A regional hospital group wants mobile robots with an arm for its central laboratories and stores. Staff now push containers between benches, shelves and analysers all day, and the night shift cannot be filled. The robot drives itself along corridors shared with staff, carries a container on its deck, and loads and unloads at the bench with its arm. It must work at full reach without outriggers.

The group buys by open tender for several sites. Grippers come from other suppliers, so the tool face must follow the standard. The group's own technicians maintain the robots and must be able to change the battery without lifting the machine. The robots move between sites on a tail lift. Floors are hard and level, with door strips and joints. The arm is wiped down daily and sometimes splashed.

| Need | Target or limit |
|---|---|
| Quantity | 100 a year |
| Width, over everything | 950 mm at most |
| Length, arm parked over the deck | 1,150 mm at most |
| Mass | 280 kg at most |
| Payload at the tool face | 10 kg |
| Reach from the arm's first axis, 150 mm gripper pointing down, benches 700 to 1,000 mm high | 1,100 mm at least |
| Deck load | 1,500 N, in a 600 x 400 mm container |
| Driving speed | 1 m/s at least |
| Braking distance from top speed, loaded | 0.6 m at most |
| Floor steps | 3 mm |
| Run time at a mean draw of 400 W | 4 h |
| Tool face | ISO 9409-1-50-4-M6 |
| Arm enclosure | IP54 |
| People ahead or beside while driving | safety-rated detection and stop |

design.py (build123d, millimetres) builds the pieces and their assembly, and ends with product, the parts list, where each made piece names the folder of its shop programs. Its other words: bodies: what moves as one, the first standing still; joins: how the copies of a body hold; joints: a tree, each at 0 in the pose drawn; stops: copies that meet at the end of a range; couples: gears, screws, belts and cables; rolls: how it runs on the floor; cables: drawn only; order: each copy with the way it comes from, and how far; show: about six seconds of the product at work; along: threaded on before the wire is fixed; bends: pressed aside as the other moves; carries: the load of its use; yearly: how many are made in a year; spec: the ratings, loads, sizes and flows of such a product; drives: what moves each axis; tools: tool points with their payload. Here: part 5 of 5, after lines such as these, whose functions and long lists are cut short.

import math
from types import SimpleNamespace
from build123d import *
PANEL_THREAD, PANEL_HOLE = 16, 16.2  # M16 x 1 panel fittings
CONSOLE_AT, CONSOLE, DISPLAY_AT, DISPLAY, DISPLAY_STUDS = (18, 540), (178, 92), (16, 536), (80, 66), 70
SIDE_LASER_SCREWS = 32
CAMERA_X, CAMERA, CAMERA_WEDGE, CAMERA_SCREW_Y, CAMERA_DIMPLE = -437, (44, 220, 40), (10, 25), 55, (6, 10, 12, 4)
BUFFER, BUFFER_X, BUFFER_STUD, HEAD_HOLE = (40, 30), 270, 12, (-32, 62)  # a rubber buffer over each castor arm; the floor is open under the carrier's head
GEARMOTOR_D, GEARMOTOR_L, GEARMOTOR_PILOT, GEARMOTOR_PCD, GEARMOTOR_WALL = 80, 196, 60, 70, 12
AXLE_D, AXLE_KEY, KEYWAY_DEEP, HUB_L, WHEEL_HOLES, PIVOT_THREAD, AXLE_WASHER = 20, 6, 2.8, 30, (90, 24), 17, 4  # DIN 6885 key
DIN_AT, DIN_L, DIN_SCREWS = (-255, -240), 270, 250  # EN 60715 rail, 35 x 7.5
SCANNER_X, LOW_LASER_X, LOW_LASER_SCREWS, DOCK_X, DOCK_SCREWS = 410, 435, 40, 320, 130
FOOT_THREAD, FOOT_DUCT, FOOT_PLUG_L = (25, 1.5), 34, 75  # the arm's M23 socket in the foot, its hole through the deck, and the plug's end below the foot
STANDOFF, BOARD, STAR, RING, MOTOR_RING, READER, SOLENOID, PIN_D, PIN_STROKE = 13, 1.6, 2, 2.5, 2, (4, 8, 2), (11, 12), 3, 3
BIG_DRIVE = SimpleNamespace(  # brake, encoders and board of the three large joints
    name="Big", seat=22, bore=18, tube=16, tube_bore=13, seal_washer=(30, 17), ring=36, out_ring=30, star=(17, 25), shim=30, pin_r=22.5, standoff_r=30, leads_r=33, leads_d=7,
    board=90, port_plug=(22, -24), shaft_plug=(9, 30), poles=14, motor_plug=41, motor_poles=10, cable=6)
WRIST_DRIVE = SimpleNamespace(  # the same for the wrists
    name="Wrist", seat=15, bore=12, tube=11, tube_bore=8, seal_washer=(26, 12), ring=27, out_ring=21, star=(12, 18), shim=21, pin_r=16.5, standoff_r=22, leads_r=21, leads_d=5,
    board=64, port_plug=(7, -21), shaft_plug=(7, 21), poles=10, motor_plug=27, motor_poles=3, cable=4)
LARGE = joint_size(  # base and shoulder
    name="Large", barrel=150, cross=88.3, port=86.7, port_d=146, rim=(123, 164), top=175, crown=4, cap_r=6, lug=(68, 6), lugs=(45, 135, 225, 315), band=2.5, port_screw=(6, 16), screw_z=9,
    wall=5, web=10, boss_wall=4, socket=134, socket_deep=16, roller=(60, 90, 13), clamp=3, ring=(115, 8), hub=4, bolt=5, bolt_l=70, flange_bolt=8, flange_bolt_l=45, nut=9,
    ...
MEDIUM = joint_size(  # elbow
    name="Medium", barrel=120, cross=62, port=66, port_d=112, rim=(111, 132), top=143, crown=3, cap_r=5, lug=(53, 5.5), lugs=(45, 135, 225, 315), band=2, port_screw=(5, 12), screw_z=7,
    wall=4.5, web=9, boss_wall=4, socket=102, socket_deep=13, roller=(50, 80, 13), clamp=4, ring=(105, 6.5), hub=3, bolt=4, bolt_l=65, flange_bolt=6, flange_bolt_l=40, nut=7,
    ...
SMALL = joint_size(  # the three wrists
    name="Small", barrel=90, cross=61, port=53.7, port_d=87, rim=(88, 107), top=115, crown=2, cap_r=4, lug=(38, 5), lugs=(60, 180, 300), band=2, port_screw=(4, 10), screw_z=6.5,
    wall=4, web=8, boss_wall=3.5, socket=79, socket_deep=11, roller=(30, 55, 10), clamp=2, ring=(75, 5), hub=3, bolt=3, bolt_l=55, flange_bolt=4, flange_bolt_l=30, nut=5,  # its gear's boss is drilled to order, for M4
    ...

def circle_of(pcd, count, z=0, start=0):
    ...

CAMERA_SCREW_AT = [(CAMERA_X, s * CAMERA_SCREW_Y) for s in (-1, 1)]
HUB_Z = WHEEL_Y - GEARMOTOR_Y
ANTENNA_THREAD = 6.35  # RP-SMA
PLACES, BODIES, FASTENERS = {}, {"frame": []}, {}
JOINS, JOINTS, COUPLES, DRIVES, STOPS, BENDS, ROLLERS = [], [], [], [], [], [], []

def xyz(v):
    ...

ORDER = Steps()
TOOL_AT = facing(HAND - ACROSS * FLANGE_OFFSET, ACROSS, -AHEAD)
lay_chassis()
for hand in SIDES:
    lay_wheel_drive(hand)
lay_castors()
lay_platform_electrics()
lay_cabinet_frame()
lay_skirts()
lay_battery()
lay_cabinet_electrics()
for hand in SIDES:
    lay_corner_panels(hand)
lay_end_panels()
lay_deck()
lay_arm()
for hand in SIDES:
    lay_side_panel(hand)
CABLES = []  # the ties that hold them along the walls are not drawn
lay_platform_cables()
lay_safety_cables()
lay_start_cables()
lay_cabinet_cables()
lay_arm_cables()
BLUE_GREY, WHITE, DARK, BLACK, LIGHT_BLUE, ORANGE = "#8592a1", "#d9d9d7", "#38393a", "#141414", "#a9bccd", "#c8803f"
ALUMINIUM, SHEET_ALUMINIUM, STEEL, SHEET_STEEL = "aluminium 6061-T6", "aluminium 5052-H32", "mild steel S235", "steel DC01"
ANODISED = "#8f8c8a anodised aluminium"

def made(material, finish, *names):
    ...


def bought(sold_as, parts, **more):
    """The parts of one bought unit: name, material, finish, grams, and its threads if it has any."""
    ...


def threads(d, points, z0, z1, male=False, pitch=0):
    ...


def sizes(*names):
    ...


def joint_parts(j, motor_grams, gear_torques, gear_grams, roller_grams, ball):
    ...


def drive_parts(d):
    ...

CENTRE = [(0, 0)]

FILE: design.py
BARREL = threads(PANEL_THREAD, CENTRE, 0, -14, True, 1)
PIECES = {
    **made(STEEL, f"{BLUE_GREY} paint", "Floor", "Long wall", "Wing wall", "Front wing wall", "Pivot cheek", "Castor shelf", "Shelf gusset", "Top bar", "Scanner plate", "Door post",
           "Battery hook", "Battery key", "Battery rail", "Castor arm", "Isolator plate"),
    **made(STEEL, f"{DARK} paint", "Top plate", "Upright", "Deck rail", "Arm plate", "Rear post", "Right front post", "Left front post"),
    **made(SHEET_STEEL, f"{BLUE_GREY} paint", "Right skirt", "Left skirt", "Battery door", "Upper nose skirt", "Lower nose skirt"),
    **made(SHEET_STEEL, f"{DARK} paint", "Pendant cradle"),
    **made(SHEET_ALUMINIUM, f"{WHITE} paint", "Console side panel", "Plain side panel", "Rear corner panel", "Front corner panel", "Front panel", "Rear panel"),
    **made(SHEET_ALUMINIUM, f"{DARK} paint", "Right corner strip", "Left corner strip"),
    **made(SHEET_ALUMINIUM, "#c4c5c4 paint", "Console plate"),
    **made(ALUMINIUM, "#b9c1cc paint", "Deck"),
    **made("aluminium 6063-T6", "aluminium", "Panel rail"),
    **made(ALUMINIUM, "aluminium", "Wheel carrier", "Wheel", *sizes("gear case", "motor shield")),
    **made("aluminium 7075-T6", "aluminium", *sizes("output flange", "output hub")),
    **made(ALUMINIUM, ANODISED, "Foot", "Upper arm tube", "Elbow flange", "Forearm cone", "Forearm tube", "Wrist flange", "Tool flange"),
    **made(ALUMINIUM, f"{BLACK} anodised aluminium", "Shoulder flange"),
    **made("aluminium A356", f"{BLACK} paint", "Elbow housing", *sizes("housing")),
    **made("steel C45", "blackened steel", "Pivot pin", "Panel button", "Brake guide", *sizes("output shaft", "clamp ring")),
    **made("alloy steel 42CrMo4", "blackened steel", *sizes("rotor shaft")),
    **made("spring steel", "blackened steel", "Big star wheel", "Wrist star wheel", "Big clutch plate", "Wrist clutch plate"),
    **made("phosphor bronze", "bronze", "Flanged bush"),
    **made("ABS", f"{LIGHT_BLUE} plastic", *sizes("cap")),
    **made("PC", f"{BLUE_GREY} plastic", "Side light"),
    **made("PA12", f"{BLUE_GREY} paint", "Stop cup", "Slot liner"),
    **made("PA12", f"{WHITE} paint", "Laser pod"),
    **made("PA12", f"{BLACK} paint", "Camera bracket"),
    **made("rubber EPDM", "black rubber", *sizes("gasket", "seal band")),
    **made("FR4", "green", "Big drive board", "Wrist drive board", "Tool board"),
    **joint_parts(LARGE, (500, 105, 245), (281, 433), (445, 178, 267), (173, 127), "thin section bearing 30 x 42 x 7, sealed"),
    **joint_parts(MEDIUM, (225, 44, 140), (140, 204), (180, 84, 156), (157, 113), "BEARING 6805"),
    **joint_parts(SMALL, (69, 22, 49), (64, 107), (130, 56, 84), (71, 49), "BEARING 6803"),  # the rotor bearings of all three sizes have C3 clearance
    **drive_parts(BIG_DRIVE),
    **drive_parts(WRIST_DRIVE),
    **bought("magnetic encoder read head, solder-down module, 3.3 V 20 mA, SSI", [("Encoder reader", "epoxy", "black plastic", 0.3)]),
    **bought("brake solenoid 11 x 12 with spring-loaded pin, 3 mm stroke, 48 V 1.5 W", [("Brake solenoid", "steel", "nickel", 8), ("Brake pin", "hardened steel", "bright steel", 2)]),
    **bought("male-female hexagon standoff M3 x 13 + 6, 5.5 across flats, brass", [("Standoff", "brass", "brass", 2.9, threads(3, CENTRE, 0, -6, True) + threads(3, CENTRE, STANDOFF, STANDOFF - 6))]),
    **bought("circular connector M23, keyed, 4 power poles of 30 A and 4 signal poles, panel socket M25 x 1.5",
             [("Arm socket", "zinc", "nickel", 70, threads(FOOT_THREAD[0], CENTRE, 0, 8, True, FOOT_THREAD[1]) + threads(23, CENTRE, -24, -32, True, 1))]),
    **bought("circular connector M23, keyed, 4 power poles of 30 A and 4 signal poles, cable plug", [("Arm plug", "zinc", "nickel", 110, threads(23, CENTRE, -24, -32, False, 1))]),
    **bought("in-line fuse holder, self-adhesive, with a mini blade fuse 58 V 15 A", [("Wrist fuse", "PA6", "black plastic", 8)]),
    **bought("panel socket M8, 8 poles, keyed, 24 V 1.5 A", [("Tool socket", "brass", "nickel", 4, threads(8, CENTRE, 0, -6, True, pitch=1))]),
    **bought("plate castor, swivelling, 128 high, polyurethane wheel 100 x 32, 150 kg", [("Castor plate", "zinc steel", "zinc steel", 295), ("Castor fork", "zinc steel", "zinc steel", 304), ("Castor wheel", "rubber", "grey", 198)]),
    **bought("brushless servo gearmotor 80, 24 V 400 W, planetary 25 to 1, 30 N m rated, 60 N m peak, with encoder and a power-off brake of 30 N m at the shaft",
             [("Gearmotor", "aluminium and steel", "black paint", 4300, threads(6, circle_of(GEARMOTOR_PCD, 4, 0, 45), 0, -12)),
              ("Gearmotor shaft", "alloy steel", "bright steel", 230, threads(8, CENTRE, HUB_Z + HUB_L - 0.5, HUB_Z + HUB_L - 19))]),
    **bought("tyre 200 x 50 x 170, polyurethane on a steel band, 500 kg", [("Tyre", "polyurethane", "dark grey rubber", 1000)]),
    **bought(f"rubber buffer {BUFFER[0]} x {BUFFER[1]}, stud M8 x {BUFFER_STUD}, 55 Shore A, 200 N/mm", [("Rocker buffer", "rubber NR", "black rubber", 65, threads(8, CENTRE, 0, -BUFFER_STUD, True))]),
    **bought("lithium iron phosphate battery 25.6 V 72 Ah, with handles, touch-proof plugs, protection circuit and 125 A fuse", [("Battery", "steel case", "black paint", 19000)]),
    **bought("battery isolator, rotary, 48 V 200 A, breaks under load, takes a padlock when off", [("Isolator body", "PA6-GF30", "black plastic", 240), ("Isolator knob", "PA6-GF30", "red plastic", 25)]),
    **bought("battery main contactor 24 V 125 A, with 100 A fuse and a start output fused at 2 A; coil with start and hold inputs", [("Main switch", "PA6-GF30", "black plastic", 600)]),
    **bought("mobile robot controller 24 V 60 W, with navigation computer, two Ethernet ports, gyro, charger input and fused outputs", [("Platform controller", "aluminium case", "aluminium", 4500)]),
    **bought("servo amplifier 24 V, 20 A rated, 40 A peak, with brake output and safe torque off", [("Wheel amplifier", "aluminium case", "aluminium", 700)]),
    **bought("six-axis robot controller, 48 V DC, separate logic supply 200 W and motor supply fused at 25 A, with two-channel emergency and protective stop inputs, Ethernet, "
             "braking resistor, an unswitched 48 V output fused at 2 A, and 24 V and 12 V outputs", [("Arm controller", "steel case", "grey paint", 14000)]),
    **bought("DC/DC converter 24 V to 48 V, 1500 W", [("Converter", "aluminium case", "aluminium", 2300)]),
    **bought("safety laser scanner, 240 degrees, with two safety outputs and Ethernet, 24 V 8 W", [("Safety scanner", "aluminium case", "black plastic", 1200)]),
    **bought("laser scanner, 126 degrees, 24 V 3 W", [("Low laser", "PC", "black plastic", 180, threads(4, circle_of(LOW_LASER_SCREWS, 2), 0, 8))]),
    **bought("laser scanner, 270 degrees, Ethernet, 24 V 3 W", [("Side laser", "PC", "black plastic", 130, threads(4, circle_of(SIDE_LASER_SCREWS, 2), 0, 8))]),
    **bought("charging contact block, 2 poles, 30 V 50 A, dead until docked", [("Dock contacts", "PA6 and copper", "black plastic", 250)]),
    **bought("ultrasonic range sensor M16, 24 V 1 W", [("Range sensor", "PBT", "black plastic", 25, BARREL)]),
    **bought("LED ring 150 x 100, self-adhesive, 24 V 4 W", [("Light ring", "FR4", "white", 45)]),
    **bought(f"top-hat rail EN 60715, 35 x 7.5, {DIN_L} long", [("Mounting rail", "steel", "zinc steel", 80)]),
    **bought("industrial wireless router for top-hat rail, with an Ethernet switch of 8 ports that feed their devices, 24 V 8 W", [("Router", "aluminium case", "grey plastic", 450)]),
    **bought("safety controller for top-hat rail, two channels, with delayed outputs and Ethernet, 24 V 6 W", [("Safety controller", "PC", "yellow plastic", 500)]),
    **bought("DC contactor for top-hat rail, 48 V 25 A, guided contacts, coil 24 V 3 W", [("Arm contactor", "PA6", "grey plastic", 400)]),
    **bought("axial fan 80 x 80 x 25, 24 V 2 W", [("Fan", "PBT-GF30", "black plastic", 74)]),
    **bought("wire finger guard for 80 mm fans", [("Fan guard", "steel wire", "zinc steel", 14)]),
    **bought("snap-in grommet for a 40 mm hole in 4 mm plate", [("Wall grommet", "PA6", "black plastic", 2)]),
    **bought("snap-in grommet for a 90 mm hole in 5 mm plate", [("Duct grommet", "PA6", "black plastic", 5)]),
    **bought("emergency stop button 16 mm, 30 mm head, twist release, 2 NC, 24 V",
             [("Stop button body", "PA6", "black plastic", 10, BARREL), ("Console stop head", "PA6", "#c8502c plastic", 6), ("Side stop head", "PA6", f"{BLUE_GREY} plastic", 6)]),
    **bought("push button 16 mm, square bezel, 1 NO, 24 V", [("Button bezel", "PA6", f"{DARK} plastic", 8, BARREL), ("Amber button", "PC", "#b98a55 plastic", 1), ("Grey button", "PC", "#70756f plastic", 1),
                                                             ("Red button", "PC", "#a8553c plastic", 1)]),
    **bought("key switch 16 mm, two positions, 2 NO, 24 V", [("Key switch", "zinc", "#77787a plastic", 22, BARREL)]),
    **bought("operator display 3.5 inch, with button inputs, Ethernet, 24 V 2 W", [("Display", "PC", f"{DARK} plastic", 110, threads(4, circle_of(DISPLAY_STUDS, 2), 0, -10, True))]),
    **bought("antenna panel mount 58 mm, RP-SMA", [("Antenna base", "ABS", f"{DARK} plastic", 25, BARREL + threads(ANTENNA_THREAD, CENTRE, 3, 10, True, 0.7))]),
    **bought("elbow antenna 2.4 and 5 GHz, RP-SMA", [("Antenna rod", "ABS", f"{BLUE_GREY} plastic", 25, threads(ANTENNA_THREAD, CENTRE, 3, 11, False, 0.7))]),
    **bought("panel sounder 58 mm, 24 V 1 W", [("Sounder", "ABS", f"{DARK} plastic", 20, BARREL)]),
    **bought("flared guide bush M16 x 1, for a sliding cable of 7 mm", [("Cable guide", "PA6", "black plastic", 6, threads(PANEL_THREAD, CENTRE, 0, -10, True, 1))]),
    **bought("spring cable reel with ratchet, 4.5 m of 7 mm pendant cable, without slip rings", [("Cable reel", "steel case", "black paint", 1300)]),
    **bought("panel nut M16 x 1", [("Panel nut", "brass", "nickel", 3, threads(PANEL_THREAD, CENTRE, 0, 3, False, 1))]),
    **bought("recessed snap-in grip 101 x 41", [("Panel grip", "ABS", "#202122 plastic", 14)]),
    **bought("teach pendant, 12 inch touch screen, with stop button, 12 V 12 W", [("Pendant shell", "PC-ABS", f"{BLUE_GREY} plastic", 900), ("Pendant back", "PC-ABS", f"{DARK} plastic", 350),
                                                                                 ("Pendant screen", "glass", "black glass", 240), ("Pendant stop", "PA6", f"{ORANGE} plastic", 10)]),
    **bought("3D stereo camera, Ethernet, 24 V 6 W", [("Camera", "aluminium case", f"{ORANGE} paint", 700, threads(5, [(0, y) for _, y in CAMERA_SCREW_AT], sum(CAMERA_WEDGE) / 2, 28)), ("Camera plug", "PA6", "black plastic", 5)]),
    **bought(f"shaft-end washer 8.4 x 30 x {AXLE_WASHER}, hardened to 350 HV, zinc plated", [("Axle washer", "hardened steel", "zinc steel", 20.5)]),
    "Nut M4": {"bought": "ISO4032 M4"}, "Panel stud": {"bought": "STUD M4x10", "finish": f"{WHITE} paint"}, "Skirt stud": {"bought": "STUD M4x10", "finish": f"{BLUE_GREY} paint"},
    "Dowel pin": {"bought": "ISO2338 8x20"}, "Tapping screw": {"bought": "TAPPING 2.9x9.5"},
    **FASTENERS}

product = {
    "name": "Mobile manipulator",
    "yearly": 100,
    "pieces": PIECES,
    "bodies": BODIES,
    "joins": JOINS,
    "joints": JOINTS,
    "stops": STOPS,
    "bends": BENDS,
    "couples": COUPLES,
    "drives": DRIVES,
    "rolls": {"along": [1, 0, 0], "wheels": ROLLERS},
    "carries": [{"on": ["Deck-1"], "newtons": 1500}],
    "tools": [{"on": "Tool flange-1", "at": xyz(TOOL_AT.position), "payload_kg": 10}],
    # Isolator. The battery's plus goes first to the isolator in the left skirt; with its knob at off, all else is dead, the start circuit too.
    # Start. The main switch's start output (25.6 V, 2 A) runs through the key switch and the grey button to its coil (thin red cables). The platform controller
    #   then holds the coil by its own lead until the red button tells it to shut down. The hold input is fed through the key too, by a second core from the
    #   grey button, so the key drops the main switch whatever the controller does.
    # Rails. 25.6 V, 100 A: battery, isolator, main switch and fuse, platform controller (red cables, black returns); the dock contacts charge it at 50 A.
    #   The safety controller lets either the wheels or the arm move, so the most that is drawn is 80 + 8 + 5 A.
    #   24 V, 2 x 40 A peak: platform controller to each wheel amplifier; amplifier to its gearmotor's windings, brake and encoder (orange cables).
    #   24 V, 5 A: platform controller to low laser, range sensors, light rings and safety controller; from there to safety scanner and router, whose ports
    #     feed camera, side lasers, and the display with its buttons.
    #   24 V, 60 A: platform controller to converter. 48 V, 4 A, never switched: converter to the arm controller's logic, whose 24 V outputs feed
    #     fans and sounders, and its 12 V output the pendant, by way of the reel.
    #   48 V, 2 A, never switched: arm controller, the plug in the foot, and a contact of its own on every drive board, for both processors, the encoders and
    #     the tool board. 24 V, 0.6 A: the tool board to the tool socket, with two outputs, two digital and two analogue inputs.
    #   48 V, 25 A, for motors, gate drivers and brakes: converter, both arm contactors in series, the arm controller's fuse, the plug in the foot, then from drive
    #     board to drive board over five contacts a pole. 48 V, 15 A: the wrists, behind their fuse in the elbow, over three. No contact carries more than 5 A.
    # Data. Ethernet (green cables) joins the router to the platform controller, the arm controller, the safety controller, the camera, the display and both side
    #   lasers; the safety scanner's scans go straight to the platform controller. RS-485 runs from the arm controller through all the arm's boards.
    # Each drive board has the three-phase bridge for its motor (24 A over three contacts a phase, for 21.3 A at peak torque; wrists 6 A for 5.4), the switches for its
    #   brake solenoid, and both encoder readers. Two processors, each with its own encoder, current amplifiers and way to shut off, watch each other.
    # Protective stop. The safety scanner, or an order to drive, opens the arm controller's protective input (yellow cable): the arm halts and stays powered, and
    #   both channels of each joint watch that it stands still. The wheels stop at 1.5 m/s2, and 0.8 s later their safe torque off drops.
    # Emergency stop. The stop buttons (console and both sides) open two channels of the safety controller (yellow cables; the pendant's button by way of its own
    #   cable). Wheels and arm brake on their motors; 0.8 s later it drops both contactors and the amplifiers' safe torque off, and all brakes close by their springs.
    #   Tool and encoders keep their power in both stops. The amber button frees the wheel brakes; a braked joint is moved by hand against its clutch.
    "cables": CABLES,
    "order": ORDER,
    "show": [{"move": {"roll": 500}, "seconds": 1.2},
             {"move": {"base": -90, "shoulder": 25, "elbow": -35, "wrist 1": 36}, "seconds": 1.3},
             {"move": {"shoulder": 45, "elbow": -25, "wrist 1": 66, "wrist 2": 25, "wrist 3": 360}, "seconds": 1.3},
             {"move": {"base": 0, "shoulder": 0, "elbow": 0, "wrist 1": 0, "wrist 2": 0, "wrist 3": 0}, "seconds": 1.4},
             {"move": {"roll": 0}, "seconds": 1}],
    "spec": {"grams": 250000,  # an estimate: platform 148 kg, cabinet 70 kg, arm 30 kg
             "volts": 25.6, "watts": 400, "run_hours": 4, "mates": [["Tool flange-1", "PCD 50"]]}}
